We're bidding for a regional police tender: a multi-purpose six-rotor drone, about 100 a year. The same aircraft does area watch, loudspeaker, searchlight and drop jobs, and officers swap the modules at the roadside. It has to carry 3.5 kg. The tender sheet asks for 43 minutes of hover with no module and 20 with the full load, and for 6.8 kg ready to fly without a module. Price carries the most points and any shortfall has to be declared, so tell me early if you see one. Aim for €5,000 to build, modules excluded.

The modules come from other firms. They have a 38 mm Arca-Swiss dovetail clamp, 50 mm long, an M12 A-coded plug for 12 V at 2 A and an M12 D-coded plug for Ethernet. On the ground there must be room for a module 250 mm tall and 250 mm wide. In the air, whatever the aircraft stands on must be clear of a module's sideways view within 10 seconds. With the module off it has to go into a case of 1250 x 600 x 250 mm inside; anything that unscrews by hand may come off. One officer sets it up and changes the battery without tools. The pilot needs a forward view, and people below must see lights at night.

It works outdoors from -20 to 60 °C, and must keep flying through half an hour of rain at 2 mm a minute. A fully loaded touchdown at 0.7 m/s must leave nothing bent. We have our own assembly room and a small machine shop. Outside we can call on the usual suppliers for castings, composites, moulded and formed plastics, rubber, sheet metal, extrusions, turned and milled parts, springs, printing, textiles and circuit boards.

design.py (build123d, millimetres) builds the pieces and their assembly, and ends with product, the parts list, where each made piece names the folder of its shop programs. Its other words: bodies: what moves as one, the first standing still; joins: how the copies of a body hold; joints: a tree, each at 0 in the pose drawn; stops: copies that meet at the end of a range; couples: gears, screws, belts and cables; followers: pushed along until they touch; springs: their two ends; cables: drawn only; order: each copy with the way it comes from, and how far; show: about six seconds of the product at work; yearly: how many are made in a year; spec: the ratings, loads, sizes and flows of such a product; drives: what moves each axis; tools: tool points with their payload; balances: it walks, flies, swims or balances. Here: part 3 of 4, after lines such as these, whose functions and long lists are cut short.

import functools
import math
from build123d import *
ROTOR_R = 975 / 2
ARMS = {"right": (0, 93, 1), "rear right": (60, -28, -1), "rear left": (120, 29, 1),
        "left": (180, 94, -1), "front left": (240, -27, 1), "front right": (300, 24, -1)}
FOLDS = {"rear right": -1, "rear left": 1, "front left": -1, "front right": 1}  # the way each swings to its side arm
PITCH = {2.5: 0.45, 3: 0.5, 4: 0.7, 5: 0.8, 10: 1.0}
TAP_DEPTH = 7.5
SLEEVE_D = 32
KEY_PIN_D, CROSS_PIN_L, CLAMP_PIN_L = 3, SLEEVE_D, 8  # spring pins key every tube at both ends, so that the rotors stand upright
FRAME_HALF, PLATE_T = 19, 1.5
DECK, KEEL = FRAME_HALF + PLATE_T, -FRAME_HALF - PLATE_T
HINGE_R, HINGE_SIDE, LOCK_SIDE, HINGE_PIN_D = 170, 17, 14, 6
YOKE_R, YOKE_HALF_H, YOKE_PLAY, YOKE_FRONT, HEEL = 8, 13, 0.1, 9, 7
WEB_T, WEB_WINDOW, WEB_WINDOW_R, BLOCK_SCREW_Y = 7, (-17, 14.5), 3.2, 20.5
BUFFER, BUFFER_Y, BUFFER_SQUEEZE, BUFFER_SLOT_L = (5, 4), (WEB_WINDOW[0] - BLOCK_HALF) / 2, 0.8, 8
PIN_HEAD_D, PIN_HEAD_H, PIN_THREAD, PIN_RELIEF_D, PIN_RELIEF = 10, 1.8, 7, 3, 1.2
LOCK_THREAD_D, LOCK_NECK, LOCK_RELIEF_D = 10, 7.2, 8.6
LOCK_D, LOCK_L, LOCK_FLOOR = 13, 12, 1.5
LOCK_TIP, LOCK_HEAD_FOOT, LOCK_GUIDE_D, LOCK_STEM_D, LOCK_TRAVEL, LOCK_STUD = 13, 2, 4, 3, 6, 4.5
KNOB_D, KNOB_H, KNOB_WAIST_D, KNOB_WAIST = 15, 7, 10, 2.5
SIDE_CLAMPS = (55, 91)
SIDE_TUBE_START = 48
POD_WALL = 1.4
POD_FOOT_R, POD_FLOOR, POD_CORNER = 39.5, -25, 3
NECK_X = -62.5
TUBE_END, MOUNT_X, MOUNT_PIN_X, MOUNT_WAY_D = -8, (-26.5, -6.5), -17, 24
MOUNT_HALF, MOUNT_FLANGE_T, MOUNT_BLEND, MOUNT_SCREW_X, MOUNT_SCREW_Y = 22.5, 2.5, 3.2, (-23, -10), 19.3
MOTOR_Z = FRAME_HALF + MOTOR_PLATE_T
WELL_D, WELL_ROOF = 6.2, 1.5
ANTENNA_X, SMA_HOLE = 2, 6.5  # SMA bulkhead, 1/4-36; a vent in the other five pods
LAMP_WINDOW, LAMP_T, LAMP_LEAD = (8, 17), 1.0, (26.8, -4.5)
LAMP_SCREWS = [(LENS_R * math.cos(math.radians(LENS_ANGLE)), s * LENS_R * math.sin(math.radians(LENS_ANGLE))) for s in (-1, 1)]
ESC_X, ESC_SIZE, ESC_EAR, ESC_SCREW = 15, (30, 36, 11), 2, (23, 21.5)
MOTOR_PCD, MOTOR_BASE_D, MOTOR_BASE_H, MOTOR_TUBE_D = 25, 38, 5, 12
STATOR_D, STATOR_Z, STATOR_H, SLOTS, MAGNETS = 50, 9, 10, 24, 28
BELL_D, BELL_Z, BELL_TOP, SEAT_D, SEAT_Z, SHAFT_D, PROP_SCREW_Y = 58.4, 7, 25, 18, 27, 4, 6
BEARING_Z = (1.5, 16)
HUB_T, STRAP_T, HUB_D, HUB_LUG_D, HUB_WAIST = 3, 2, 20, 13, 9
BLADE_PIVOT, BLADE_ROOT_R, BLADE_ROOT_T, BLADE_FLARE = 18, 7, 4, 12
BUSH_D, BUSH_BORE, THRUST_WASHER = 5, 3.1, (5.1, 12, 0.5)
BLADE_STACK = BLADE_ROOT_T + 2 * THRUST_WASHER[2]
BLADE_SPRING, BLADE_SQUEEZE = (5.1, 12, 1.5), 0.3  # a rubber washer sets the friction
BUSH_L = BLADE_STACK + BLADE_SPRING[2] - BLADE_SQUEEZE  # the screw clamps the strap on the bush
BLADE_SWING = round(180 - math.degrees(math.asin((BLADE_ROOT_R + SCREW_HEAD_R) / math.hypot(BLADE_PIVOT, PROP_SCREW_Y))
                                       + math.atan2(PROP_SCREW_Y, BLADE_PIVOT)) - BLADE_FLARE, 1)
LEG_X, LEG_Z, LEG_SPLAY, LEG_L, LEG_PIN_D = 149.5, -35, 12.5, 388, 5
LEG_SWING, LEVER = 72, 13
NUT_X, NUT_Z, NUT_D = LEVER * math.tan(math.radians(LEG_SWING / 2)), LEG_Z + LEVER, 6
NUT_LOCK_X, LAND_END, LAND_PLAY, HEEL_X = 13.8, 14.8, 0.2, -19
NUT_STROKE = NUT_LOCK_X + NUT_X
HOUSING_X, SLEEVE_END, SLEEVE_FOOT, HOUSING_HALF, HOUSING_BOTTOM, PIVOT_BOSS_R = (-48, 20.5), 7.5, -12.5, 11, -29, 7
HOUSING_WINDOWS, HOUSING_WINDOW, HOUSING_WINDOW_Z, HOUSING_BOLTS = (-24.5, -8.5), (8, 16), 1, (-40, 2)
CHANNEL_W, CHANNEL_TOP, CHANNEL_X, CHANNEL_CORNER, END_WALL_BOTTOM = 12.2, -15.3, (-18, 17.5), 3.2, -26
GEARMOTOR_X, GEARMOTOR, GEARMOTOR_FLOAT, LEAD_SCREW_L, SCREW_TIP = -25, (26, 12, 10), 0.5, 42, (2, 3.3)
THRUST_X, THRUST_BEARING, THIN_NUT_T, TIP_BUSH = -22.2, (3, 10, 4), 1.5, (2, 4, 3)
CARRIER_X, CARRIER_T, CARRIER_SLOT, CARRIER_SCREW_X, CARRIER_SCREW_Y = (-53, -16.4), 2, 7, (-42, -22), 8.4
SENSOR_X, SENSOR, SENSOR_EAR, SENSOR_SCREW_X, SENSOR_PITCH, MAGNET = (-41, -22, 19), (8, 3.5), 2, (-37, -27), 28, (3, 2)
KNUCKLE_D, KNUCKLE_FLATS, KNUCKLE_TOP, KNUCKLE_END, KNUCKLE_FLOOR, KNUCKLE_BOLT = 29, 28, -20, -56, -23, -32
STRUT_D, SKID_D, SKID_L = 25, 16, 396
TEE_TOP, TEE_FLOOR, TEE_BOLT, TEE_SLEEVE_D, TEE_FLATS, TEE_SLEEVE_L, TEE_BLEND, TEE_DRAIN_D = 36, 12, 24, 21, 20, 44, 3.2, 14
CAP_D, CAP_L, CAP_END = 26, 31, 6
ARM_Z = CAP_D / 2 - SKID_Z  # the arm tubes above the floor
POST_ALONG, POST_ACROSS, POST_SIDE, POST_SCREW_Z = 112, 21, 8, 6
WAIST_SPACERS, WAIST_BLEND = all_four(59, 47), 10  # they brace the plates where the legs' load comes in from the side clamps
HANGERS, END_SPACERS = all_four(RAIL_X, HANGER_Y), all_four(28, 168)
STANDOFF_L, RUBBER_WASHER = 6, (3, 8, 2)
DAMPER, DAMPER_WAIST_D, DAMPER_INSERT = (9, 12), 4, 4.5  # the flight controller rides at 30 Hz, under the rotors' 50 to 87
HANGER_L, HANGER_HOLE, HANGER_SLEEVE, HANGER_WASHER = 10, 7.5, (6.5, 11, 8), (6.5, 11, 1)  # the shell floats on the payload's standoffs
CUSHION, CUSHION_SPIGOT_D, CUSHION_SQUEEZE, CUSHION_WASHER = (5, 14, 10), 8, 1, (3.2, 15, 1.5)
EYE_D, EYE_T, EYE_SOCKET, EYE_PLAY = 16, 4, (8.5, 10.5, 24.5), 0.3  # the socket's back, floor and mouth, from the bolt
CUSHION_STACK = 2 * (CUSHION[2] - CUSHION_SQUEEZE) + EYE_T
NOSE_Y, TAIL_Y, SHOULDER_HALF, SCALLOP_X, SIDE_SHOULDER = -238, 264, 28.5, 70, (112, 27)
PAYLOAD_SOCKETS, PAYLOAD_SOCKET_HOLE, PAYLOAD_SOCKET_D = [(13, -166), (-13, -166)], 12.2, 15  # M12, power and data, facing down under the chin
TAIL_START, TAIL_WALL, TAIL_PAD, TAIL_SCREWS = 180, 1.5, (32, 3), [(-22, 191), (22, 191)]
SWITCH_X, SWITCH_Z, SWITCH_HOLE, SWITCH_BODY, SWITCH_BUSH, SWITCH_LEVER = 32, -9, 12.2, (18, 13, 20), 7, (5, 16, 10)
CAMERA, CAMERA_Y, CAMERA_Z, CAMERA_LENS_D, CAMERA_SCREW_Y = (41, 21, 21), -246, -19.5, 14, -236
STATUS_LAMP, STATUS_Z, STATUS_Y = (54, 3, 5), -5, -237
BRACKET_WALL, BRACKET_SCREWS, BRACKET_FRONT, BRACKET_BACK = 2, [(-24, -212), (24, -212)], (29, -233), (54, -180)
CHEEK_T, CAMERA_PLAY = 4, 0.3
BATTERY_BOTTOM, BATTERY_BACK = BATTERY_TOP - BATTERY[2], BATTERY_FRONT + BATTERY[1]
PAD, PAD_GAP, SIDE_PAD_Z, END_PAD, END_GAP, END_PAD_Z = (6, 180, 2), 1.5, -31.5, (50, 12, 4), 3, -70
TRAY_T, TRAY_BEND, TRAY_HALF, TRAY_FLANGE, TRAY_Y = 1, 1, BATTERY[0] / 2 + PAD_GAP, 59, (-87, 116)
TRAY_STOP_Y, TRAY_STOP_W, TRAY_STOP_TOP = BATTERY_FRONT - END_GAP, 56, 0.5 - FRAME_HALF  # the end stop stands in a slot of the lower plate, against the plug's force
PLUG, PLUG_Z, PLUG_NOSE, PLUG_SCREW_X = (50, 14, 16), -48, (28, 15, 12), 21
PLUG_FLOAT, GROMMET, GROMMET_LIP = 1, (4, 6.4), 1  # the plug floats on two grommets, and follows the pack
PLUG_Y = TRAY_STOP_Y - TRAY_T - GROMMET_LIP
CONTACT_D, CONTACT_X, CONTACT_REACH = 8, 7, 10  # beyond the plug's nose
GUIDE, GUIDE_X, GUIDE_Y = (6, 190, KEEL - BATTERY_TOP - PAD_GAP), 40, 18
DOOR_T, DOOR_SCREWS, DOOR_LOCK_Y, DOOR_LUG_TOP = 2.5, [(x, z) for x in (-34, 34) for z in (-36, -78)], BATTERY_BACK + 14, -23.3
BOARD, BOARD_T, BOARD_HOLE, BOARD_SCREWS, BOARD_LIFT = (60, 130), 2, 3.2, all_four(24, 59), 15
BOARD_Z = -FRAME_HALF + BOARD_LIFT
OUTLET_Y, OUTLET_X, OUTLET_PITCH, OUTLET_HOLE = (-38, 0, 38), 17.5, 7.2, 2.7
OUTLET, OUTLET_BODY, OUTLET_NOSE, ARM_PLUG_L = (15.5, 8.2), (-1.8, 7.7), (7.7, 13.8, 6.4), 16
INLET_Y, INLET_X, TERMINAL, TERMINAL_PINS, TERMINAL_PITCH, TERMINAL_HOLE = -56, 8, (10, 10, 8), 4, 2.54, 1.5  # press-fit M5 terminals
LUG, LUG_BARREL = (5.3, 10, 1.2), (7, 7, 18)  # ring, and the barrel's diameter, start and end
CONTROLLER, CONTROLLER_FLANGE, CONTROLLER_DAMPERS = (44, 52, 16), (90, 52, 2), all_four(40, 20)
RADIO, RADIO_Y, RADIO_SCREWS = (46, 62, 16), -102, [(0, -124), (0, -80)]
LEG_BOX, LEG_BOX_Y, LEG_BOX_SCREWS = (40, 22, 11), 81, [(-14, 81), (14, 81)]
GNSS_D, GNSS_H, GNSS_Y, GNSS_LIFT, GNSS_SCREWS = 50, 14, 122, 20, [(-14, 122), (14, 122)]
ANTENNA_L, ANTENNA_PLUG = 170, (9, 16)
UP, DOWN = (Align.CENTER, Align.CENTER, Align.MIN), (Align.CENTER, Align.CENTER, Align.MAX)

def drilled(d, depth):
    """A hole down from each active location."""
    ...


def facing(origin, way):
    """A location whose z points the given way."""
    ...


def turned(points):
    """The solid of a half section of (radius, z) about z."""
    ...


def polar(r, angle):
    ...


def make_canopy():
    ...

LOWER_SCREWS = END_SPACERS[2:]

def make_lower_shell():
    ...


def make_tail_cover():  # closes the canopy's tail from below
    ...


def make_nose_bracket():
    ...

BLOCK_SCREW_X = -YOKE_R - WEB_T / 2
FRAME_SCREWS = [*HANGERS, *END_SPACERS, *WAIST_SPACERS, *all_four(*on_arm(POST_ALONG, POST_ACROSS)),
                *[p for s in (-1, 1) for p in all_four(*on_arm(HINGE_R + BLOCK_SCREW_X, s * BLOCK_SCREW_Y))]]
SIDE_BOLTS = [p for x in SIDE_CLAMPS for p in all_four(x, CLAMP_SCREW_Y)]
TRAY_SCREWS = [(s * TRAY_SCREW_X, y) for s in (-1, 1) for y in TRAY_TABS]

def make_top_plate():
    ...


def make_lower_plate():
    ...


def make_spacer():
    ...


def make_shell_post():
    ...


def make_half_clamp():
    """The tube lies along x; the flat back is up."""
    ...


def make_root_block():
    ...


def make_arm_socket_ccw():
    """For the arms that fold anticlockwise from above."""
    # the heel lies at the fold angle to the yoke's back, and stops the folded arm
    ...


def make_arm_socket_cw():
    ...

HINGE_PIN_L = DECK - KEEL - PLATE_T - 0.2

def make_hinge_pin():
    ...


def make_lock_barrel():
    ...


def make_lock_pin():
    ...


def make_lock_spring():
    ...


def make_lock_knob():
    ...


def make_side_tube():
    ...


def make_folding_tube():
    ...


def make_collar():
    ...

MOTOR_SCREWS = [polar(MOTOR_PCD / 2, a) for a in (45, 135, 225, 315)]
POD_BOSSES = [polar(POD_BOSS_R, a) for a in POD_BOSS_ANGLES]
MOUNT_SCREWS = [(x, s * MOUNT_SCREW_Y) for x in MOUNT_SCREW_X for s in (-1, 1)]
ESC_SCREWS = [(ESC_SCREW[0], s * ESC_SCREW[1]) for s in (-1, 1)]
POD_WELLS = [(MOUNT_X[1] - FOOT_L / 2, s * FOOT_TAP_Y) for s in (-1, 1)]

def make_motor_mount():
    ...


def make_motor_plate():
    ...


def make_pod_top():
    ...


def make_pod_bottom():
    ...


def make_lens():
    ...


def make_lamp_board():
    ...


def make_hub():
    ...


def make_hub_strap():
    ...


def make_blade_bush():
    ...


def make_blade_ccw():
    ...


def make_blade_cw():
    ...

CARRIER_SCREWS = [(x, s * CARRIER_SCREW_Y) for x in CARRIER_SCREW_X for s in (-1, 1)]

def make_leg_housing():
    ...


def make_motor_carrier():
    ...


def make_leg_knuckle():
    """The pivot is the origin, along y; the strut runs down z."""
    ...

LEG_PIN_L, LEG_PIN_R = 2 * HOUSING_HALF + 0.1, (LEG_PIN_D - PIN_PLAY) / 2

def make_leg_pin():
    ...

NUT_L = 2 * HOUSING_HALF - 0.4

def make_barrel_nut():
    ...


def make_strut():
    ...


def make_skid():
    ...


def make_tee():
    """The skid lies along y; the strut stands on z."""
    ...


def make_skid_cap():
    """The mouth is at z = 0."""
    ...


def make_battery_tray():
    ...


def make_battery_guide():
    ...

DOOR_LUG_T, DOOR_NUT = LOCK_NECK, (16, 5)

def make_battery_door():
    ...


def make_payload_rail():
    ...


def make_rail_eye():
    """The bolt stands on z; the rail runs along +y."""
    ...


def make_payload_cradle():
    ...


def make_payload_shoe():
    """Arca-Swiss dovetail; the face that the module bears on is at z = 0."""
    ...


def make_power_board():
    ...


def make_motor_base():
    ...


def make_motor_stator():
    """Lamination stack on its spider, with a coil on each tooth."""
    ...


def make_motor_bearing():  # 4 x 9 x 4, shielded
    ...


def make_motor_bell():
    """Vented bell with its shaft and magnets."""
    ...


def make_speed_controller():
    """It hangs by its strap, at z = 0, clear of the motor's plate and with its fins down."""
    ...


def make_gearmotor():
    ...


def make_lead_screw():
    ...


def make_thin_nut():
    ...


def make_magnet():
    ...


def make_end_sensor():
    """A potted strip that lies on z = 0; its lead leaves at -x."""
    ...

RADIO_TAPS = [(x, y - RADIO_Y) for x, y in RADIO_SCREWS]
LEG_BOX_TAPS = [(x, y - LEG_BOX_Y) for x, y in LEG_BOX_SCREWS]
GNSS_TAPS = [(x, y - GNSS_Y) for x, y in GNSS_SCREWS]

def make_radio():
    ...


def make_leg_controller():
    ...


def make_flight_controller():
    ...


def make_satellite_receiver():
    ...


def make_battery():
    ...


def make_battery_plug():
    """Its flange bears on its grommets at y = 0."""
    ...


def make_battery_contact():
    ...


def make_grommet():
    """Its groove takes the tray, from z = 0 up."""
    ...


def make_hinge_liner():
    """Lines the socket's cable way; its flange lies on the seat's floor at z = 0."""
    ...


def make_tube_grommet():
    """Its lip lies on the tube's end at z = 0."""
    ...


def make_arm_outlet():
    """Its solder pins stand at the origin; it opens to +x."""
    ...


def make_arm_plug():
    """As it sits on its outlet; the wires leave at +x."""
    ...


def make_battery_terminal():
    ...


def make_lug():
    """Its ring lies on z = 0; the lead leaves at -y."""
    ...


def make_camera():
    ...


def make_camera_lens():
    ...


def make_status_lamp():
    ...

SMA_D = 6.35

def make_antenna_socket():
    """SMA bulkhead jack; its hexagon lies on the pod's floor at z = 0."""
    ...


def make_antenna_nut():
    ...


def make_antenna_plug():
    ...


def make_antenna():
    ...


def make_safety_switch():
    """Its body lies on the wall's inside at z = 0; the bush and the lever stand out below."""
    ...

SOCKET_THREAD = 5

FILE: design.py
def make_payload_socket():
    """M12 panel socket; the panel lies from z = 0 down, and the plug screws in from +z."""
    r = PAYLOAD_SOCKET_D / 2
    return turned([(0, 4), (6, 4), (6, 12), (r, 12), (r, 2.5), (r + 0.5, 2.5), (r + 0.5, 0), (6, 0), (6, -SOCKET_THREAD), (0, -SOCKET_THREAD)])


def make_payload_socket_nut():
    with BuildPart() as part:
        with BuildSketch():
            RegularPolygon(7.5, 6, major_radius=False)
            Circle(6, mode=Mode.SUBTRACT)
        extrude(amount=2.4)
    return part.part


def make_door_nut():
    with BuildPart() as part:
        with BuildSketch():
            RegularPolygon(DOOR_NUT[0] / 2, 6, major_radius=False)
            Circle(LOCK_THREAD_D / 2, mode=Mode.SUBTRACT)
        extrude(amount=DOOR_NUT[1])
    return part.part


DAMPER_STUD = STANDOFF_STUD = 6


def make_damper():
    """Waisted gel bobbin: a stud on top, a tapped insert below."""
    r, h, waist = DAMPER[0] / 2, DAMPER[1], DAMPER_WAIST_D / 2
    boss = DAMPER_INSERT + 0.5 - h
    return turned([(0, DAMPER_STUD), (1.5, DAMPER_STUD), (1.5, 0), (r, 0), (r, -1), (waist, -2), (waist, boss + 1), (r, boss), (r, -h),
                   (1.5, -h), (1.5, DAMPER_INSERT - h), (0, DAMPER_INSERT - h)])


def make_cushion():
    """It bears on z = 0; its spigot lines half the eye."""
    bore, r, spigot = CUSHION[0] / 2, CUSHION[1] / 2, CUSHION_SPIGOT_D / 2
    return turned([(bore, 0.1 - EYE_T / 2), (spigot, 0.1 - EYE_T / 2), (spigot, 0), (r, 0), (r, CUSHION[2]), (bore, CUSHION[2])])


def block(*size):
    with BuildPart() as part:
        Box(*size, align=UP)
    return part.part


def make_hinge_buffer():
    with BuildPart() as part:
        Cylinder(BUFFER[0] / 2, BUFFER[1], align=UP)
    return part.part


def standoff(length, stud, bore):
    """Hexagon standoff, 5.5 across flats, below z = 0; a stud on top, or tapped right through."""
    with BuildPart() as part:
        with BuildSketch():
            RegularPolygon(2.75, 6, major_radius=False)
        extrude(amount=-length)
        if stud:
            Cylinder(1.5, stud, align=UP)
        with Locations(facing((0, 0, -length), (0, 0, -1))):
            drilled(3, bore)
    return part.part


def ring(bore, outside, thickness):
    with BuildPart() as part:
        with BuildSketch():
            Circle(outside / 2)
            Circle(bore / 2, mode=Mode.SUBTRACT)
        extrude(amount=thickness)
    return part.part


def screw(name):
    """A standard screw, from its catalogue name; it bears on z = 0."""
    kind, size = name.split()
    d, length = map(float, size.lstrip("M").split("x"))
    r = d / 2
    head = {"ISO4762": [(0.917 * d, 0), (0.917 * d, 0.9 * d), (0.83 * d, d), (0, d)],
            "ISO7380": [(0.945 * d, 0), (0.945 * d, 0.09 * d), (0.75 * d, 0.36 * d), (0.42 * d, 0.55 * d), (0, 0.55 * d)],
            "ISO10642": [(1.12 * d, 0), (0, 0)],
            "TAPPING": [(0.95 * d, 0), (0.95 * d, 0.48 * d), (0.63 * d, 0.83 * d), (0, 0.83 * d)]}[kind]
    tip = [(0.09 * d, -length), (r, 0.8 * d - length)] if kind == "TAPPING" else [(0.38 * d, -length), (r, 0.12 * d - length)]
    body = turned([(0, -length), *tip, (r, -0.62 * d if kind == "ISO10642" else 0), *head])
    with BuildPart() as part:
        add(body)
        with BuildSketch(Plane.XY.offset(head[-1][1])):
            RegularPolygon(d * (0.417 if kind == "ISO4762" else 0.32), 6, major_radius=False)
        extrude(amount=-0.4 * d, mode=Mode.SUBTRACT)
    return part.part


def lock_nut(d, flats, height):
    with BuildPart() as part:
        with BuildSketch():
            RegularPolygon(flats / 2, 6, major_radius=False)
        extrude(amount=0.6 * height)
        Cylinder(flats / 2 - 0.2, height, align=UP)
        Cylinder(d / 2, height, align=UP, mode=Mode.SUBTRACT)
    return part.part


# ---------------------------------------------------------------- the pieces


def thread(male, d, start, end, pitch=None):
    return {"male": male, "d": d, "pitch": pitch or PITCH[d], "from": list(start), "to": list(end)}


def taps(points, z0, z1, d=3):
    return [thread(False, d, (x, y, z0), (x, y, z1)) for x, y in points]


def made(maker, material, finish, **more):
    return maker, {"folder": maker.__name__.removeprefix("make_"), "material": material, "finish": finish, **more}


def bought(maker, name, **more):
    return maker, {"bought": name, **more}


def standard_screw(name, finish="black stainless steel"):
    return bought(functools.partial(screw, name), name, finish=finish, material="stainless steel 304")


def spring_pin(length, grams):
    return bought(functools.partial(ring, KEY_PIN_D - 1.2, KEY_PIN_D, length), f"slotted spring pin {KEY_PIN_D} x {length}, ISO 8752", finish="stainless steel", material=PIN_STEEL, grams=grams)


def stud_standoff(length, bore, grams):
    return bought(functools.partial(standoff, length, STANDOFF_STUD, bore), f"hexagon standoff M3 x {length}, stud with nylon patch", finish="stainless steel", material=STAINLESS,
                  grams=grams, threads=[thread(True, 3, (0, 0, 0), (0, 0, STANDOFF_STUD)), thread(False, 3, (0, 0, -length), (0, 0, bore - length))])


AL, AL_HARD, AL_SHEET, STAINLESS = "aluminium 6061-T6", "aluminium 7075-T6", "aluminium 5052-H32", "stainless steel 303"
PIN_STEEL = "stainless steel 420"
GREY, GREY_PLASTIC, BLACK, BLACK_PLASTIC = "#6f8499 paint", "#6a7f94 plastic", "#1f2124 anodised aluminium", "#1f2124 plastic"
RED, SILVER = "#c8281f anodised aluminium", "#b4bccb anodised aluminium"
MOTOR = "brushless outrunner motor 5010, 340 rpm/V, 22.2 V 650 W, sensorless, 0.9 N m peak"
GEARMOTOR_NAME = "geared DC motor N20, 63:1, 12 V 400 rpm, with suppression capacitors and M3 threaded shaft with a plain tip"
NOSE_CAMERA, WHIP = "pilot's video camera 12 V 2 W", "whip antenna 4 dBi with SMA plug"
SMA = "SMA bulkhead jack with nut and pigtail"
POWER_SOCKET, DATA_SOCKET = "M12 panel socket with nut, A-coded, 5 poles, 60 V 4 A", "M12 panel socket with nut, D-coded, 4 poles, shielded, for Ethernet"
BATTERY_PLUG = "keyed anti-spark battery plug for panels, two 8 mm poles, 200 A"
SAFETY_SWITCH = "sealed toggle switch with locking lever, on-off, M12 x 1 bush and nut"
SMA_PITCH = 25.4 / 36
END_TAPS = [*taps([(0, 0)], FRAME_HALF, FRAME_HALF - TAP_DEPTH), *taps([(0, 0)], -FRAME_HALF, TAP_DEPTH - FRAME_HALF)]
SOCKET_THREADS = [thread(True, 12, (0, 0, 0), (0, 0, -SOCKET_THREAD), 1), thread(False, 12, (0, 0, 12), (0, 0, 4), 1)]
SOCKET_NUT_THREADS = [thread(False, 12, (0, 0, 0), (0, 0, 2.4), 1)]
BLOCK_TAPS = [(BLOCK_SCREW_X, s * BLOCK_SCREW_Y) for s in (-1, 1)]

PIECES = {
    "Canopy": made(make_canopy, "ASA", GREY),
    "Lower shell": made(make_lower_shell, "ASA", GREY),
    "Tail cover": made(make_tail_cover, "PA12", GREY),
    "Nose bracket": made(make_nose_bracket, "PA12", GREY),
    "Top plate": made(make_top_plate, AL_HARD, BLACK),
    "Lower plate": made(make_lower_plate, AL_HARD, BLACK),
    "Spacer": made(make_spacer, AL, RED, threads=END_TAPS),
    "Shell post": made(make_shell_post, AL, BLACK),
    "Half clamp": made(make_half_clamp, AL, BLACK),
    "Root block": made(make_root_block, AL_HARD, BLACK, threads=[
        t for s in (1, -1) for t in (*taps([(0, -LOCK_SIDE)], s * FRAME_HALF, s * (YOKE_HALF_H + YOKE_PLAY), LOCK_THREAD_D),
                                     *taps(BLOCK_TAPS, s * FRAME_HALF, s * (FRAME_HALF - TAP_DEPTH)))]),
    "Arm socket CCW": made(make_arm_socket_ccw, AL_HARD, BLACK),
    "Arm socket CW": made(make_arm_socket_cw, AL_HARD, BLACK),
    "Hinge pin": made(make_hinge_pin, PIN_STEEL, "stainless steel", threads=[thread(True, 4, (0, 0, -HINGE_PIN_L - PIN_RELIEF), (0, 0, -HINGE_PIN_L - PIN_THREAD - 1))]),
    "Lock barrel": made(make_lock_barrel, AL, BLACK, threads=[thread(True, LOCK_THREAD_D, (0, 0, PLATE_T), (0, 0, LOCK_NECK))]),
    "Lock pin": made(make_lock_pin, STAINLESS, "stainless steel", threads=[thread(True, 3, (0, 0, 1 - LOCK_L), (0, 0, -LOCK_L - LOCK_STUD))]),
    "Lock spring": made(make_lock_spring, "stainless steel 304", "stainless steel"),
    "Lock knob": made(make_lock_knob, AL, BLACK, threads=taps([(0, 0)], 0, -KNOB_H)),
    "Side tube": made(make_side_tube, AL_HARD, SILVER),
    "Folding tube": made(make_folding_tube, AL, SILVER),
    "Collar": made(make_collar, AL, BLACK),
    "Motor mount": made(make_motor_mount, AL, BLACK),
    "Motor plate": made(make_motor_plate, AL_HARD, BLACK),
    "Pod top": made(make_pod_top, "ASA", GREY_PLASTIC),
    "Pod bottom": made(make_pod_bottom, "ASA", GREY_PLASTIC),
    "Lens": made(make_lens, "PC", "#e6e9ee plastic"),
    "Lamp board": made(make_lamp_board, "FR4", "white"),
    "Propeller hub": made(make_hub, AL_HARD, RED),
    "Hub strap": made(make_hub_strap, AL_HARD, RED),
    "Blade bush": made(make_blade_bush, STAINLESS, "stainless steel"),
    "Propeller blade CCW": made(make_blade_ccw, "PA6-GF30", "#41465a plastic"),
    "Propeller blade CW": made(make_blade_cw, "PA6-GF30", "#41465a plastic"),
    "Leg housing": made(make_leg_housing, AL, BLACK),
    "Motor carrier": made(make_motor_carrier, AL, BLACK),
    "Leg knuckle": made(make_leg_knuckle, AL_HARD, BLACK),
    "Leg pin": made(make_leg_pin, "brass C360", "brass"),
    "Barrel nut": made(make_barrel_nut, "brass C360", "brass", threads=[thread(False, 3, (-NUT_D / 2, 0, 0), (NUT_D / 2, 0, 0))]),
    "Strut": made(make_strut, AL, BLACK),
    "Skid": made(make_skid, AL_HARD, BLACK),
    "Tee": made(make_tee, AL, BLACK),
    "Skid cap": made(make_skid_cap, "rubber EPDM", "#d0342c rubber"),
    "Battery tray": made(make_battery_tray, AL_SHEET, BLACK),
    "Battery guide": made(make_battery_guide, "phenolic laminate", BLACK_PLASTIC),
    "Battery door": made(make_battery_door, "PA12", GREY),
    "Payload rail": made(make_payload_rail, AL, BLACK),
    "Rail eye": made(make_rail_eye, "PA12", BLACK_PLASTIC),
    "Payload cradle": made(make_payload_cradle, AL_SHEET, BLACK),
    "Payload shoe": made(make_payload_shoe, AL, BLACK),
    "Power board": made(make_power_board, "FR4", "blue"),
    "Motor base": bought(make_motor_base, MOTOR, finish=BLACK, material=AL, grams=16, threads=taps(MOTOR_SCREWS, 0, MOTOR_BASE_H)),
    "Motor stator": bought(make_motor_stator, MOTOR, finish="copper", material="copper", grams=82),
    "Motor bearing": bought(make_motor_bearing, MOTOR, finish="stainless steel", material="stainless steel 420", grams=1),
    "Motor bell": bought(make_motor_bell, MOTOR, finish=BLACK, material=AL, grams=58, threads=taps([(0, -PROP_SCREW_Y), (0, PROP_SCREW_Y)], SEAT_Z, 21)),
    "Speed controller": bought(make_speed_controller, "brushless speed controller 40 A, 22.2 V, potted, with finned heat sink, current telemetry and lamp outlet", finish=BLACK, material=AL, grams=28),
    "Leg gearmotor": bought(make_gearmotor, GEARMOTOR_NAME, finish="nickel", material="mild steel S235", grams=11),
    "Lead screw": bought(make_lead_screw, GEARMOTOR_NAME, finish="stainless steel", material=STAINLESS, grams=2, threads=[thread(True, 3, (0, 0, 0), (0, 0, LEAD_SCREW_L))]),
    "Thrust bearing inner ring": bought(functools.partial(ring, THRUST_BEARING[0], 5.2, THRUST_BEARING[2]), "BEARING 623", finish="stainless steel"),
    "Thrust bearing outer ring": bought(functools.partial(ring, 5.8, *THRUST_BEARING[1:]), "BEARING 623", finish="stainless steel"),
    "Thin nut M3, thread lock": bought(make_thin_nut, "ISO4035 M3", finish="stainless steel", material="stainless steel 304"),
    "Tip bush": bought(functools.partial(ring, TIP_BUSH[0] + 0.02, TIP_BUSH[1] + 0.03, TIP_BUSH[2]), "oiled sintered bush 2 x 4 x 3", finish="brass", material="sintered bronze", grams=0.2),
    "Nut magnet": bought(make_magnet, "MAGNET 3x2", finish="nickel"),
    "End sensor": bought(make_end_sensor, f"two unipolar Hall end sensors, 10 mT, {SENSOR_PITCH} mm apart, potted in one strip, 5 V", finish=BLACK_PLASTIC, material="PA6", grams=2),
    "Battery": bought(make_battery, "lithium polymer battery pack in a hard, keyed case, 22.2 V 27 Ah 600 Wh, with protection, fuse and thermistor", finish="#33363b plastic", material="PC", grams=2700,
                      threads=[thread(False, 3, (x, BATTERY_BACK, z), (x, BATTERY_BACK - 7, z)) for x, z in DOOR_SCREWS]),
    "Battery plug": bought(make_battery_plug, BATTERY_PLUG, finish="#e0b020 plastic", material="PA6", grams=12,
                           threads=[thread(False, 3, (s * PLUG_SCREW_X, 0, 0), (s * PLUG_SCREW_X, -7, 0)) for s in (-1, 1)]),
    "Battery contact": bought(make_battery_contact, BATTERY_PLUG, finish="brass", material="brass C360", grams=8),
    "Battery terminal": bought(make_battery_terminal, "press-fit board terminal M5, 16 pins, 180 A", finish="nickel", material="brass C360", grams=5,
                               threads=taps([(0, 0)], TERMINAL[2], 0.5, 5)),
    "Ring lug": bought(make_lug, "crimped ring lug M5 for 8 AWG, with sleeve", finish="nickel", material="copper", grams=3),
    "Battery pad": bought(functools.partial(block, *PAD), "self-adhesive foam strip 6 x 180 x 2, faced with slip film", finish="black rubber", material="foam", grams=0.5),

    "Battery buffer": bought(functools.partial(block, *END_PAD), "self-adhesive foam strip 50 x 12 x 4, firm", finish="black rubber", material="foam", grams=0.6),
    "Plug sleeve": bought(functools.partial(ring, 3.2, GROMMET[0], TRAY_T + 2 * GROMMET_LIP), "steel spacer 3.2 x 4 x 3", finish="stainless steel", material=STAINLESS, grams=0.1),
    "Grommet": bought(make_grommet, "rubber grommet 4 x 6.4 for 1 mm sheet", finish="black rubber", material="rubber EPDM", grams=0.2),
    "Hinge liner": bought(make_hinge_liner, "flanged rubber cable sleeve 22 x 20", finish="black rubber", material="rubber EPDM", grams=1.3),
    "Hinge buffer": bought(make_hinge_buffer, "rubber buffer 5 x 4, 70 Shore A", finish="black rubber", material="rubber EPDM", grams=0.1),
    "Tube grommet": bought(make_tube_grommet, "rubber end grommet for 28 x 0.8 tube", finish="black rubber", material="rubber EPDM", grams=0.5),
    "Clamp pin": spring_pin(CLAMP_PIN_L, 0.3),
    "Cross pin": spring_pin(CROSS_PIN_L, 1),
    "Arm outlet": bought(make_arm_outlet, "XT60PW keyed right-angle board socket, 60 A", finish="#e0b020 plastic", material="PA6", grams=3),
    "Arm plug": bought(make_arm_plug, "XT60 keyed cable plug, 60 A", finish="#e0b020 plastic", material="PA6", grams=3),
    "Flight controller": bought(make_flight_controller, "flight controller 5 V 3 W with gyroscopes, accelerometers, barometer and safety switch input", finish="#33363b plastic", material="ABS", grams=45),
    "Satellite receiver": bought(make_satellite_receiver, "GNSS receiver with compass, 5 V 1 W", finish=BLACK_PLASTIC, material="ABS", grams=28, threads=taps(GNSS_TAPS, 0, 7)),
    "Radio": bought(make_radio, "data and video radio 12 V 8 W", finish="aluminium", material=AL, grams=60, threads=taps(RADIO_TAPS, 0, 6)),
    "Leg controller": bought(make_leg_controller, "two-channel retract controller 12 V 2 A, with inputs for end sensors and a cut-out on stall", finish=BLACK_PLASTIC, material="ABS", grams=12, threads=taps(LEG_BOX_TAPS, 0, 6)),
    "Camera": bought(make_camera, NOSE_CAMERA, finish="#5b6e83 paint", material=AL, grams=22,
                     threads=[thread(False, 2.5, (s * CAMERA[0] / 2, CAMERA_SCREW_Y - CAMERA_Y, 0), (s * (CAMERA[0] / 2 - 5), CAMERA_SCREW_Y - CAMERA_Y, 0)) for s in (-1, 1)]),
    "Camera lens": bought(make_camera_lens, NOSE_CAMERA, finish="#101114 plastic", material="glass", grams=3),
    "Status lamp": bought(make_status_lamp, "self-adhesive LED bar 12 V 0.5 W", finish="#e6e9ee plastic", material="PC", grams=2),
    "Antenna socket": bought(make_antenna_socket, SMA, finish="nickel", material="brass C360", grams=3, threads=[thread(True, SMA_D, (0, 0, 0), (0, 0, -10), SMA_PITCH)]),
    "Antenna nut": bought(make_antenna_nut, SMA, finish="nickel", material="brass C360", grams=0.5, threads=[thread(False, SMA_D, (0, 0, 0), (0, 0, -2), SMA_PITCH)]),
    "Antenna plug": bought(make_antenna_plug, WHIP, finish="nickel", material="brass C360", grams=5, threads=[thread(False, SMA_D, (0, 0, 0), (0, 0, -6), SMA_PITCH)]),
    "Antenna": bought(make_antenna, WHIP, finish=BLACK_PLASTIC, material="PC", grams=10),
    "Safety switch": bought(make_safety_switch, SAFETY_SWITCH, finish="nickel", material="brass C360", grams=15, threads=[thread(True, 12, (0, 0, 0), (0, 0, -SWITCH_BUSH), 1)]),
    "Safety switch nut": bought(make_payload_socket_nut, SAFETY_SWITCH, finish="nickel", material="brass C360", grams=1.5, threads=SOCKET_NUT_THREADS),
    "Payload power socket": bought(make_payload_socket, POWER_SOCKET, finish="nickel", material="brass C360", grams=8, threads=SOCKET_THREADS),
    "Payload power socket nut": bought(make_payload_socket_nut, POWER_SOCKET, finish="nickel", material="brass C360", grams=1.5, threads=SOCKET_NUT_THREADS),
    "Payload data socket": bought(make_payload_socket, DATA_SOCKET, finish="nickel", material="brass C360", grams=8, threads=SOCKET_THREADS),
    "Payload data socket nut": bought(make_payload_socket_nut, DATA_SOCKET, finish="nickel", material="brass C360", grams=1.5, threads=SOCKET_NUT_THREADS),
    "Controller damper": bought(make_damper, "silicone gel damper 9 x 12, 0.4 N/mm, M3 insert, M3 stud", finish="#7fa6c8 rubber", material="silicone", grams=1.2,
                                threads=[thread(True, 3, (0, 0, 0), (0, 0, DAMPER_STUD)), thread(False, 3, (0, 0, -DAMPER[1]), (0, 0, DAMPER_INSERT - DAMPER[1]))]),
    "Payload cushion": bought(make_cushion, "stepped silicone bush 5 x 14 x 10, 30 Shore A, 15 N/mm", finish="black rubber", material="silicone", grams=1.6),
    "Cushion sleeve": bought(functools.partial(ring, 3.2, CUSHION[0], CUSHION_STACK), "aluminium spacer 3.2 x 5 x 22", finish="aluminium", material=AL, grams=0.7),
    "Cushion washer": bought(functools.partial(ring, *CUSHION_WASHER), "aluminium washer 3.2 x 15 x 1.5", finish="aluminium", material=AL, grams=0.7),
    "Shell standoff": stud_standoff(STANDOFF_L, 4, 1.1),
    "Payload standoff": stud_standoff(HANGER_L, 7, 1.9),
    "Board standoff": bought(functools.partial(standoff, BOARD_LIFT, 0, BOARD_LIFT), "nylon hexagon standoff M3 x 15", finish=BLACK_PLASTIC, material="PA6", grams=0.4,
                             threads=taps([(0, 0)], 0, -BOARD_LIFT)),
    "Shell sleeve": bought(functools.partial(ring, *HANGER_SLEEVE), "self-adhesive rubber spacer 6.5 x 11 x 8", finish="black rubber", material="rubber EPDM", grams=0.6),
    "Shell washer": bought(functools.partial(ring, *HANGER_WASHER), "rubber washer 6.5 x 11 x 1", finish="black rubber", material="rubber EPDM", grams=0.1),
    "Receiver spacer": bought(functools.partial(ring, 3.2, 7, GNSS_LIFT), "nylon spacer 3.2 x 7 x 20", finish=BLACK_PLASTIC, material="PA6", grams=0.7),
    "Rubber washer": bought(functools.partial(ring, *RUBBER_WASHER), "self-adhesive rubber washer 3 x 8 x 2", finish="black rubber", material="rubber EPDM", grams=0.1),
    "Blade washer": bought(functools.partial(ring, *THRUST_WASHER), "PTFE washer 5 x 12 x 0.5", finish="white plastic", material="PTFE", grams=0.1),
    "Blade spring washer": bought(functools.partial(ring, *BLADE_SPRING), "rubber washer 5 x 12 x 1.5", finish="black rubber", material="rubber EPDM", grams=0.2),
    "Washer M3": bought(functools.partial(ring, 3.2, 7, 0.5), "ISO7089 M3", finish="stainless steel", material="stainless steel 304"),
    "Wave washer M5": bought(functools.partial(ring, 5.3, 11, 0.5), "DIN137 M5", finish="stainless steel", material="stainless steel 304"),
    "Lock nut M3": bought(functools.partial(lock_nut, 3, 5.5, 4), "ISO10511 M3", finish="black stainless steel", material="stainless steel 304"),
    "Door nut": bought(make_door_nut, "thin nut M10 x 1, 16 across flats", finish="aluminium", material=AL, grams=2, threads=taps([(0, 0)], 0, DOOR_NUT[1], LOCK_THREAD_D)),
    "Lock nut M4": bought(functools.partial(lock_nut, 4, 7, 5), "ISO10511 M4", finish="black stainless steel", material="stainless steel 304"),
    "Unit screw M3x6, nylon patch": standard_screw("ISO7380 M3x6"),
    "Frame screw M3x8, nylon patch": standard_screw("ISO7380 M3x8"),
    "Shell screw M3x12, nylon patch": standard_screw("ISO7380 M3x12"),
    "Shell screw M3x10": standard_screw("ISO7380 M3x10"),
    "Blade screw M3x12, thread lock": standard_screw("ISO7380 M3x12", "stainless steel"),
    "Hanger bolt M3x30, thread lock": standard_screw("ISO7380 M3x30"),
    "Safety screw M3x6, thread lock": standard_screw("ISO4762 M3x6", "stainless steel"),
    "Terminal screw M5x8": standard_screw("ISO7380 M5x8", "stainless steel"),
    "Bolt M3x20": standard_screw("ISO7380 M3x20"),
    "Receiver screw M3x25, nylon patch": standard_screw("ISO7380 M3x25"),
    "Bolt M3x25": standard_screw("ISO7380 M3x25"),
    "Bolt M3x35": standard_screw("ISO4762 M3x35"),
    "Bolt M3x40": standard_screw("ISO4762 M3x40"),
    "Clamp bolt M3x45, thread lock": standard_screw("ISO4762 M3x45"),
    "Hub screw M3x8, thread lock": standard_screw("ISO4762 M3x8", "stainless steel"),
    "Socket screw M3x12, thread lock": standard_screw("ISO4762 M3x12"),
    "Motor screw M3x8, thread lock": standard_screw("ISO10642 M3x8"),
    "Small screw M2.5x6, thread lock": standard_screw("ISO7380 M2.5x6"),
    "Camera screw M2.5x8, thread lock": standard_screw("ISO7380 M2.5x8"),
    "Pod screw": standard_screw("TAPPING 2.2x9.5"),
}
M3X6, M3X8 = "Unit screw M3x6, nylon patch", "Frame screw M3x8, nylon patch"
CLAMP_BOLT, NUT = "Clamp bolt M3x45, thread lock", "Lock nut M3"

# ---------------------------------------------------------------- where each copy goes, and in which order

places = {piece: [] for piece in PIECES}
bodies = {"frame": []}
joins, joints, stops, springs, followers, couples, drives, cables, order = [], [], [], [], [], [], [], [], []
FRAME = Pos(0, 0, ARM_Z)
X, Y, Z, BACK, BELOW = (1, 0, 0), (0, 1, 0), (0, 0, 1), (0, -1, 0), (0, 0, -1)
FLIP = Rot(180, 0, 0)


def point(frame, at=(0, 0, 0)):
    return [round(v, 3) for v in (frame * Pos(at)).position]


def way(frame, along=Z):
    return [round(v, 6) for v in ((frame * Pos(along)).position - frame.position).normalized()]


def copy(piece, place, body="frame"):
    places[piece].append(place)
    name = f"{piece}-{len(places[piece])}"
    bodies.setdefault(body, []).append(name)
    return name


def put(steps, piece, wheres, body="frame", side=Z, travel=30):
    """Copies of a piece, brought in from its own given side; those that come the same way share a step."""
    names = []
    for place in wheres if isinstance(wheres, list) else [wheres]:
        names.append(copy(piece, place, body))
        if not steps:
            steps.append({"put": names[:]})
        elif len(names) > 1 and steps[-1].get("from") == way(place, side):
            steps[-1]["put"].append(names[-1])
        else:
            steps.append({"put": names[-1:], "from": way(place, side), "travel": travel})
    return names if isinstance(wheres, list) else names[0]


def put_group(steps, name, group, side, travel):
    """What was built aside goes in as one."""
    steps += [{"group": name, "steps": group}, {"put": ["@" + name], "from": side, "travel": travel}]


def spots(frame, points, z, side=Z):
    return [frame * facing((x, y, z), side) for x, y in points]


def cable(d, finish, frame, *through):
    """through: (body, point, direction) in the given frame."""
    cables.append({"d": d, "finish": finish, "through": [[body, point(frame, at), way(frame, along)] for body, at, along in through]})


def fit_lock(steps, name, seat, on):
    """A plunger whose barrel screws in at seat; it returns the pin."""
    group, body = [], f"{name} lock"
    barrel = put(group, "Lock barrel", seat, on)
    foot = (0, 0, LOCK_FLOOR - LOCK_L)
    spring = put(group, "Lock spring", seat * Pos(foot), on)
    pin = put(group, "Lock pin", seat, body)
    knob = put(group, "Lock knob", seat * Pos(0, 0, -LOCK_L), body, BELOW)  # knob and barrel are set with thread lock
    put_group(steps, body, group, way(seat, BELOW), LOCK_TIP + 3)
    joints.append({"name": body, "type": "slide", "on": on, "moves": body, "at": point(seat), "axis": way(seat, BELOW), "range": [0, LOCK_TRAVEL]})
    stops.extend([{"joint": body, "at": 0, "between": [knob, barrel]}, {"joint": body, "at": LOCK_TRAVEL, "between": [pin, barrel]}])
    springs.append({"copy": spring, "from": [on, point(seat, foot)], "to": [body, point(seat, (0, 0, LOCK_HEAD_FOOT))]})
    return pin


def cross_pin(steps, frame, x, sleeve, body):
    """A spring pin through a sleeve and its tube."""
    joins.append([put(steps, "Cross pin", frame * facing((x, -CROSS_PIN_L / 2, 0), Y), body, travel=CROSS_PIN_L + 5), sleeve, "press"])


def arm_frame(arm):
    return FRAME * Rot(0, 0, ARMS[arm][0])


def arm_body(arm):
    return f"{arm} arm" if arm in FOLDS else "frame"


def fit_pod(steps, arm, tube_copy):
    """Collar, motor mount, motor and pod on the end of a tube."""
    pod, body = arm_frame(arm) * Pos(ROTOR_R, 0, 0), arm_body(arm)
    collar = put(steps, "Collar", pod * facing((NECK_X, 0, 0), X), body, travel=90)
    sleeve = put(steps, "Motor mount", pod, body, X)
    cross_pin(steps, pod, MOUNT_PIN_X, sleeve, body)
    mount, base = [], pod * Pos(0, 0, MOTOR_Z)
    put(mount, "Motor plate", pod * Pos(0, 0, FRAME_HALF), body)
    motor = [copy("Motor base", base, body), copy("Motor stator", base, body), *[copy("Motor bearing", base * Pos(0, 0, z), body) for z in BEARING_Z],
             copy("Motor bell", rotor_frame(arm) * Pos(0, 0, -SEAT_Z), f"{arm} rotor")]
    mount.append({"put": motor, "from": Z, "travel": 20})
    put(mount, "Motor screw M3x8, thread lock", spots(pod, MOTOR_SCREWS, FRAME_HALF, BELOW), body)
    put(mount, "Speed controller", pod * Pos(0, 0, FRAME_HALF), body, BELOW)
    put(mount, M3X6, spots(pod, ESC_SCREWS, FRAME_HALF - ESC_EAR, BELOW), body)
    put(mount, "Pod top", pod, body, travel=60)
    put(mount, "Pod screw", spots(pod, POD_BOSSES, FRAME_HALF, BELOW), body)
    put_group(steps, f"{arm} motor", mount, Z, 40)
    put(steps, M3X6, spots(pod, MOUNT_SCREWS, FRAME_HALF - MOUNT_FLANGE_T, BELOW), body, travel=45)
    bottom, floor = [], POD_FLOOR + POD_WALL
    put(bottom, "Pod bottom", pod, body)
    put(bottom, "Lens", pod * Pos(0, 0, POD_FLOOR) * FLIP, body)
    put(bottom, "Lamp board", pod * Pos(0, 0, floor + LAMP_T) * FLIP, body, BELOW)
    put(bottom, "Pod screw", spots(pod, LAMP_SCREWS, floor + LAMP_T), body)
    if arm == "front right":
        put(bottom, "Antenna socket", pod * Pos(ANTENNA_X, 0, floor), body)
        put(bottom, "Antenna nut", pod * Pos(ANTENNA_X, 0, POD_FLOOR), body, BELOW)
        plug = pod * Pos(ANTENNA_X, 0, POD_FLOOR - 3)
        bottom.append({"put": [copy("Antenna plug", plug, body), copy("Antenna", plug * Pos(0, 0, -ANTENNA_PLUG[1]), body)], "from": BELOW, "travel": 15})
    put_group(steps, f"{arm} pod bottom", bottom, BELOW, 40)
    put(steps, M3X6, spots(pod, POD_WELLS, -FRAME_HALF - WELL_ROOF, BELOW), body)
    joins.extend([piece, tube_copy, "glue"] for piece in (collar, sleeve))
    joints.append({"name": f"{arm} rotor", "type": "hinge", "on": body, "moves": f"{arm} rotor", "at": point(base, (0, 0, STATOR_Z)), "axis": [0, 0, ARMS[arm][2]]})
    drives.append({"joint": f"{arm} rotor", "by": [motor[1], motor[-1]], "rated": 0.5, "peak": 0.9, "speed": 5200 * 6, "brake": False})


def rotor_frame(arm):
    """On the propeller's seat, x along a blade."""
    return Pos(point(arm_frame(arm), (ROTOR_R, 0, MOTOR_Z + SEAT_Z))) * Rot(0, 0, ARMS[arm][1])


def stowed(arm):
    """The turn that lays a rotor's blades along its arm."""
    arm_angle, blade_angle, hand = ARMS[arm]
    return {f"{arm} rotor": hand * (arm_angle - blade_angle) % 180}


def fit_propeller(steps, arm):
    seat, rotor, washer_t = rotor_frame(arm), f"{arm} rotor", THRUST_WASHER[2]
    blade_piece = "Propeller blade CCW" if ARMS[arm][2] > 0 else "Propeller blade CW"
    put(steps, "Propeller hub", seat, rotor)
    heads = put(steps, "Hub screw M3x8, thread lock", spots(seat, [(0, PROP_SCREW_Y), (0, -PROP_SCREW_Y)], HUB_T), rotor)
    pivots = [seat * Rot(0, 0, 180 * k) * Pos(BLADE_PIVOT, 0, HUB_T) for k in (0, 1)]
    put(steps, "Blade bush", pivots, rotor)
    put(steps, "Blade washer", pivots, rotor)
    blades = [put(steps, blade_piece, p * Pos(0, 0, BLADE_STACK / 2), f"{arm} blade {k + 1}") for k, p in enumerate(pivots)]
    washers = put(steps, "Blade washer", [p * Pos(0, 0, BLADE_STACK - washer_t) for p in pivots], rotor)
    put(steps, "Blade spring washer", [p * Pos(0, 0, BLADE_STACK) for p in pivots], rotor)
    put(steps, "Hub strap", seat * Pos(0, 0, HUB_T + BUSH_L), rotor)
    put(steps, "Blade screw M3x12, thread lock", [p * Pos(0, 0, BUSH_L + STRAP_T) for p in pivots], rotor)
    for k, pivot in enumerate(pivots):
        name = f"{arm} blade {k + 1}"
        joints.append({"name": name, "type": "hinge", "on": rotor, "moves": name, "at": point(pivot, (0, 0, BLADE_STACK / 2)), "axis": Z,
                       "range": [-BLADE_SWING, BLADE_SWING], "holds_by": [washers[k], blades[k]]})
        stops.extend([{"joint": name, "at": BLADE_SWING, "between": [blades[k], heads[k]]}, {"joint": name, "at": -BLADE_SWING, "between": [blades[k], heads[1 - k]]}])


def leg_frame(side):
    return arm_frame(side) * Pos(LEG_X, 0, LEG_Z) * Rot(0, -LEG_SPLAY, 0)


def bolt_through(steps, bolt, frame, at, side, grip, body):
    """A bolt from the given side of at, and its lock nut on the other."""
    put(steps, bolt, frame * facing(Vector(at) + Vector(side) * grip / 2, side), body, travel=grip + 15)
    put(steps, NUT, frame * facing(Vector(at) - Vector(side) * grip / 2, -Vector(side)), body, travel=12)


def fit_retract(steps, side, tube_copy):
    """The leg mechanism, built aside, slid onto its tube, bolted and bonded."""
    unit, group, nose = arm_frame(side) * Pos(LEG_X, 0, 0), [], (0, -1 if side == "right" else 1, 0)
    leg, nut, spindle, tail = f"{side} leg", f"{side} leg nut", f"{side} lead screw", -Vector(nose)
    housing = put(group, "Leg housing", unit)
    joins.append([put(group, "Tip bush", unit * facing((CHANNEL_X[1], 0, NUT_Z), X), travel=10), housing, "press"])
    across = unit * Pos(NUT_LOCK_X, 0, NUT_Z) * Rot(90 * nose[1], 0, 0)
    barrel = put(group, "Barrel nut", across, nut)
    joins.append([put(group, "Nut magnet", across * Pos(0, 0, NUT_L / 2 - MAGNET[1]), nut, travel=10), barrel, "glue"])
    front, race = unit * Pos(GEARMOTOR_X, 0, NUT_Z), unit * facing((THRUST_X, 0, NUT_Z), X)
    motor = [copy("Leg gearmotor", front), copy("Lead screw", front * Rot(0, 90, 0), spindle)]
    drive = [{"put": motor}]
    put(drive, "Thin nut M3, thread lock", race * Pos(0, 0, -THIN_NUT_T), spindle, travel=50)
    drive.append({"put": [copy("Thrust bearing inner ring", race, spindle), copy("Thrust bearing outer ring", race)], "from": way(race), "travel": 50})
    put(drive, "Thin nut M3, thread lock", race * Pos(0, 0, THRUST_BEARING[2]), spindle, travel=50)
    put_group(group, f"{side} leg drive", drive, way(unit, (-1, 0, 0)), 75)
    carrier = put(group, "Motor carrier", unit, side=BELOW)
    flank = unit * Pos(tail * HOUSING_HALF) * Pos(0, 0, NUT_Z) * Rot(90 * nose[1], 0, 0)
    put(group, "End sensor", flank, travel=10)
    put(group, "Small screw M2.5x6, thread lock", spots(flank, [(x, 0) for x in SENSOR_SCREW_X], SENSOR_EAR))
    put(group, "Small screw M2.5x6, thread lock", spots(unit, CARRIER_SCREWS, HOUSING_BOTTOM - CARRIER_T, BELOW))
    knuckle = put(group, "Leg knuckle", leg_frame(side), leg, BELOW, 40)
    head = unit * facing(Vector(0, 0, LEG_Z) + Vector(nose) * HOUSING_HALF, nose)
    put(group, "Leg pin", head)
    put(group, "Washer M3", head * Pos(0, 0, -LEG_PIN_L) * FLIP)
    put(group, M3X6, head * Pos(0, 0, -LEG_PIN_L - 0.5) * FLIP)
    put_group(steps, f"{side} retract", group, way(unit, (-1, 0, 0)), 130)
    for x in HOUSING_BOLTS:
        bolt_through(steps, "Bolt M3x40", unit, (x, 0, 0), nose, SLEEVE_D, "frame")
    joins.append([housing, tube_copy, "glue"])
    joints.extend([
        {"name": leg, "type": "hinge", "on": "frame", "moves": leg, "at": point(leg_frame(side)), "axis": way(unit, (0, -1, 0)), "range": [0, LEG_SWING], "lifted": True},
        {"name": nut, "type": "slide", "on": "frame", "moves": nut, "at": point(unit, (NUT_LOCK_X, 0, NUT_Z)), "axis": way(unit, (-1, 0, 0)), "range": [0, NUT_STROKE], "lifted": True},
        {"name": spindle, "type": "hinge", "on": "frame", "moves": spindle, "at": point(front), "axis": way(unit, X)}])
    stops.extend({"joint": nut, "at": at, "between": [barrel, housing]} for at in (0, NUT_STROKE))
    stops.append({"joint": leg, "at": 0, "between": [knuckle, carrier]})
    followers.append({"joint": leg, "between": [knuckle, barrel], "pushed": True})  # as a Geneva pin: it swings the fork both ways, then runs on and locks it
    # the gearmotor turns the screw, and the screw moves the nut; the drive is listed at the nut
    couples.append({"follows": spindle, "drive": nut, "ratio": 360 / PITCH[3], "between": [motor[1], barrel]})
    # 0.023 N m (0.083 stalled) on the self-locking M3 screw, 22% efficient, gives 63 N at the nut, or 1.25 N m at the raised leg
    drives.append({"joint": nut, "by": motor, "rated": 63, "peak": 225, "speed": 400 / 60 * PITCH[3], "brake": False})
    return knuckle


def fit_leg(steps, side, knuckle):
    """Every tube is bonded in its socket, so that the gear has no play; the bolts clock it and back the bond."""
    leg, body, group = leg_frame(side), f"{side} leg", []
    foot = leg * Pos(0, 0, -LEG_L)
    tee = put(group, "Tee", foot, body)
    skid = put(group, "Skid", foot * Pos(0, SKID_L / 2, 0) * Rot(90, 0, 0), body, travel=230)
    bolt_through(group, "Bolt M3x25", foot, (0, 0, 0), X, TEE_FLATS, body)
    caps = put(group, "Skid cap", [foot * facing((0, s * (SKID_L / 2 - CAP_L + CAP_END), 0), (0, s, 0)) for s in (-1, 1)], body, travel=35)
    strut = put(group, "Strut", foot * Pos(0, 0, TEE_FLOOR), body)
    bolt_through(group, "Bolt M3x35", foot, (0, 0, TEE_BOLT), X, KNUCKLE_FLATS, body)
    put_group(steps, body, group, way(leg, BELOW), 45)
    bolt_through(steps, "Bolt M3x35", leg, (0, 0, KNUCKLE_BOLT), (0, -1 if side == "right" else 1, 0), KNUCKLE_FLATS, body)
    joins.extend([cap, skid, "press"] for cap in caps)
    joins.extend([*pair, "glue"] for pair in ((skid, tee), (strut, tee), (strut, knuckle)))


# the lower plate and what stands on it or hangs under it
lower_plate = put(order, "Lower plate", FRAME * Pos(0, 0, KEEL))
for kind, at in zip(("power", "data"), PAYLOAD_SOCKETS):
    put(order, f"Payload {kind} socket", spots(FRAME, [at], KEEL, BELOW))
    put(order, f"Payload {kind} socket nut", spots(FRAME, [at], -FRAME_HALF), travel=10)
blocks = {arm: put(order, "Root block", arm_frame(arm) * Pos(HINGE_R, 0, 0) * Rot(90 - 90 * s, 0, 0), side=(0, 0, s)) for arm, s in FOLDS.items()}
for name, s in FOLDS.items():
    pocket = arm_frame(name) * facing((HINGE_R - YOKE_R - BUFFER[1] + BUFFER_SQUEEZE, s * BUFFER_Y, 0), X)
    joins.append([put(order, "Hinge buffer", pocket, travel=25), blocks[name], "glue"])
posts = put(order, "Shell post", [arm_frame(arm) * Pos(POST_ALONG, s * POST_ACROSS, 0) * Rot(0, 0, 90 * s) for arm, s in FOLDS.items()])
put(order, "Spacer", spots(FRAME, HANGERS + END_SPACERS + WAIST_SPACERS, 0))
put(order, M3X8, spots(FRAME, [p for p in FRAME_SCREWS if p not in LOWER_SCREWS + HANGERS], KEEL, BELOW))
standoffs = put(order, "Shell standoff", spots(FRAME, LOWER_SCREWS, KEEL), side=BELOW)
put(order, "Payload standoff", spots(FRAME, HANGERS, KEEL), side=BELOW)
put(order, "Board standoff", spots(FRAME, BOARD_SCREWS, BOARD_Z))
put(order, M3X8, spots(FRAME, BOARD_SCREWS, KEEL, BELOW))
power = []
board = put(power, "Power board", FRAME * Pos(0, 0, BOARD_Z))
BOARD_TOP, INLETS = BOARD_Z + BOARD_T, [(s * INLET_X, INLET_Y) for s in (-1, 1)]
SIDE_OF = {arm: (round(math.copysign(1, polar(1, angle)[0])), round(1 + polar(1, angle)[1])) for arm, (angle, _, _) in ARMS.items()}  # the board's side and row
OUTLETS = {arm: FRAME * Pos(s * OUTLET_X, OUTLET_Y[row], BOARD_TOP) * Rot(0, 0, 90 - 90 * s) for arm, (s, row) in SIDE_OF.items()}
joins.extend([terminal, board, "press"] for terminal in put(power, "Battery terminal", spots(FRAME, INLETS, BOARD_TOP)))
outlets = dict(zip(ARMS, put(power, "Arm outlet", list(OUTLETS.values()))))
joins.extend([outlet, board, "solder"] for outlet in outlets.values())
put_group(order, "power board", power, Z, 40)
put(order, M3X8, spots(FRAME, BOARD_SCREWS, BOARD_TOP))
guides = put(order, "Battery guide", [FRAME * Pos(s * GUIDE_X, GUIDE_Y, KEEL - GUIDE[2]) for s in (-1, 1)], side=BELOW)
joins.extend([guide, lower_plate, "glue"] for guide in guides)
pads = put(order, "Battery pad", spots(FRAME, [(s * GUIDE_X, GUIDE_Y) for s in (-1, 1)], KEEL - GUIDE[2], BELOW))
joins.extend([pad, guide, "glue"] for pad, guide in zip(pads, guides))
bay = []
tray = put(bay, "Battery tray", FRAME)
pads = put(bay, "Battery pad", [FRAME * Pos(s * TRAY_HALF, GUIDE_Y, SIDE_PAD_Z) * Rot(0, -90 * s, 0) for s in (-1, 1)], travel=10)
buffer = put(bay, "Battery buffer", FRAME * Pos(0, TRAY_STOP_Y, END_PAD_Z) * Rot(-90, 0, 0))
joins.extend([pad, tray, "glue"] for pad in (*pads, buffer))
eyelets = [FRAME * facing((s * PLUG_SCREW_X, TRAY_STOP_Y - TRAY_T, PLUG_Z), Y) for s in (-1, 1)]
joins.extend([grommet, tray, "snap"] for grommet in put(bay, "Grommet", eyelets, travel=10))
put(bay, "Plug sleeve", [at * Pos(0, 0, -GROMMET_LIP) for at in eyelets], travel=10)
inlet = FRAME * Pos(0, PLUG_Y, PLUG_Z)
poles = [copy("Battery contact", inlet * facing((s * CONTACT_X, -PLUG[1], 0), Y)) for s in (-1, 1)]
bay.append({"put": [copy("Battery plug", inlet), *poles], "from": [0, -1, 0], "travel": 35})
put(bay, "Washer M3", [at * Pos(0, 0, TRAY_T + GROMMET_LIP) for at in eyelets])
put(bay, M3X8, [at * Pos(0, 0, TRAY_T + GROMMET_LIP + 0.5) for at in eyelets])
put_group(order, "battery tray", bay, BELOW, 40)
put(order, M3X8, spots(FRAME, TRAY_SCREWS, -FRAME_HALF))
put(order, NUT, spots(FRAME, TRAY_SCREWS, KEEL - TRAY_T, BELOW), travel=12)
for piece, lift in (("Ring lug", 0), ("Wave washer M5", LUG[2]), ("Terminal screw M5x8", LUG[2] + 0.5)):
    put(order, piece, [FRAME * Pos(x, y, BOARD_TOP + TERMINAL[2] + lift) for x, y in INLETS])
nose = []
bracket = put(nose, "Nose bracket", FRAME)
eye = FRAME * Pos(0, CAMERA_Y, CAMERA_Z)
nose.append({"put": [copy("Camera", eye), copy("Camera lens", eye)], "from": [0, -1, 0], "travel": 30})
put(nose, "Camera screw M2.5x8, thread lock", [FRAME * facing((s * (CAMERA[0] / 2 + CAMERA_PLAY + CHEEK_T), CAMERA_SCREW_Y, CAMERA_Z), (s, 0, 0)) for s in (-1, 1)])
joins.append([put(nose, "Status lamp", FRAME * Pos(0, STATUS_Y, STATUS_Z), side=(0, -1, 0)), bracket, "glue"])
put_group(order, "nose", nose, Z, 50)
tail = []
put(tail, "Tail cover", FRAME)
put(tail, "Safety switch", FRAME * Pos(SWITCH_X, TAIL_Y - TAIL_WALL, SWITCH_Z) * Rot(90, 0, 0))
put(tail, "Safety switch nut", FRAME * facing((SWITCH_X, TAIL_Y, SWITCH_Z), Y))
put_group(order, "tail", tail, Z, 30)
put(order, M3X8, spots(FRAME, BRACKET_SCREWS, KEEL, BELOW))
put(order, "Shell screw M3x10", spots(FRAME, TAIL_SCREWS, KEEL, BELOW))
put(order, NUT, spots(FRAME, BRACKET_SCREWS, BRACKET_WALL - FRAME_HALF) + spots(FRAME, TAIL_SCREWS, TAIL_PAD[1] - FRAME_HALF))


def plug_in(arm):
    """An arm's plug goes in ahead of it, on its leads: along the arm's line, then onto its outlet."""
    plug, frame = copy("Arm plug", OUTLETS[arm]), arm_frame(arm)
    home, clear = [(OUTLETS[arm] * Pos(OUTLET_BODY[1] + ARM_PLUG_L / 2 + x, 0, 0)).position for x in (0, OUTLET_NOSE[0] + 1)]
    stations = [home, clear, *[(frame * Pos(x, -2 * FOLDS.get(arm, 0), BOARD_TOP)).position for x in (SIDE_CLAMPS[1], HINGE_R + 50)]]
    order.append({"put": [plug], "path": [[round(v, 3) for v in b - a] for a, b in zip(stations, stations[1:])]})
    joins.append([plug, outlets[arm], "press"])


# the side arms, in their clamps
knuckles = {}
for side in ("right", "left"):
    arm, stations = [], [arm_frame(side) * Pos(x, 0, 0) for x in SIDE_CLAMPS]
    side_tube = put(arm, "Side tube", arm_frame(side) * Pos(SIDE_TUBE_START, 0, 0) * Rot(0, 90, 0))
    knuckles[side] = fit_retract(arm, side, side_tube)
    joins.append([put(arm, "Tube grommet", arm_frame(side) * facing((SIDE_TUBE_START, 0, 0), (-1, 0, 0)), travel=8), side_tube, "press"])
    fit_pod(arm, side, side_tube)
    crown = Pos(0, 0, FRAME_HALF - CLAMP_PIN_L)
    clamps = put(order, "Half clamp", [s * FLIP for s in stations], side=BELOW)
    pins = put(order, "Clamp pin", [s * FLIP * crown for s in stations], side=BELOW)
    plug_in(side)
    put_group(order, f"{side} arm", arm, Z, 80)
    clamps += put(order, "Half clamp", stations)
    pins += put(order, "Clamp pin", [s * crown for s in stations])
    joins.extend([pin, clamp, "press"] for pin, clamp in zip(pins, clamps))

# the top plate with the electronics
deck = []
put(deck, "Top plate", FRAME * Pos(0, 0, FRAME_HALF))
put(deck, "Controller damper", spots(FRAME, CONTROLLER_DAMPERS, DECK, BELOW), side=BELOW)
put(deck, NUT, spots(FRAME, CONTROLLER_DAMPERS, FRAME_HALF, BELOW), travel=12)
put(deck, "Radio", FRAME * Pos(0, RADIO_Y, DECK))
put(deck, "Leg controller", FRAME * Pos(0, LEG_BOX_Y, DECK))
put(deck, M3X6, spots(FRAME, RADIO_SCREWS + LEG_BOX_SCREWS, FRAME_HALF, BELOW))
put(deck, "Receiver spacer", spots(FRAME, GNSS_SCREWS, DECK))
put(deck, "Satellite receiver", FRAME * Pos(0, GNSS_Y, DECK + GNSS_LIFT))
put(deck, "Receiver screw M3x25, nylon patch", spots(FRAME, GNSS_SCREWS, FRAME_HALF, BELOW))
put_group(order, "top deck", deck, Z, 40)
put(order, M3X8, spots(FRAME, FRAME_SCREWS, DECK))
put(order, CLAMP_BOLT, spots(FRAME, SIDE_BOLTS, DECK), travel=50)
put(order, NUT, spots(FRAME, SIDE_BOLTS, KEEL, BELOW), travel=12)
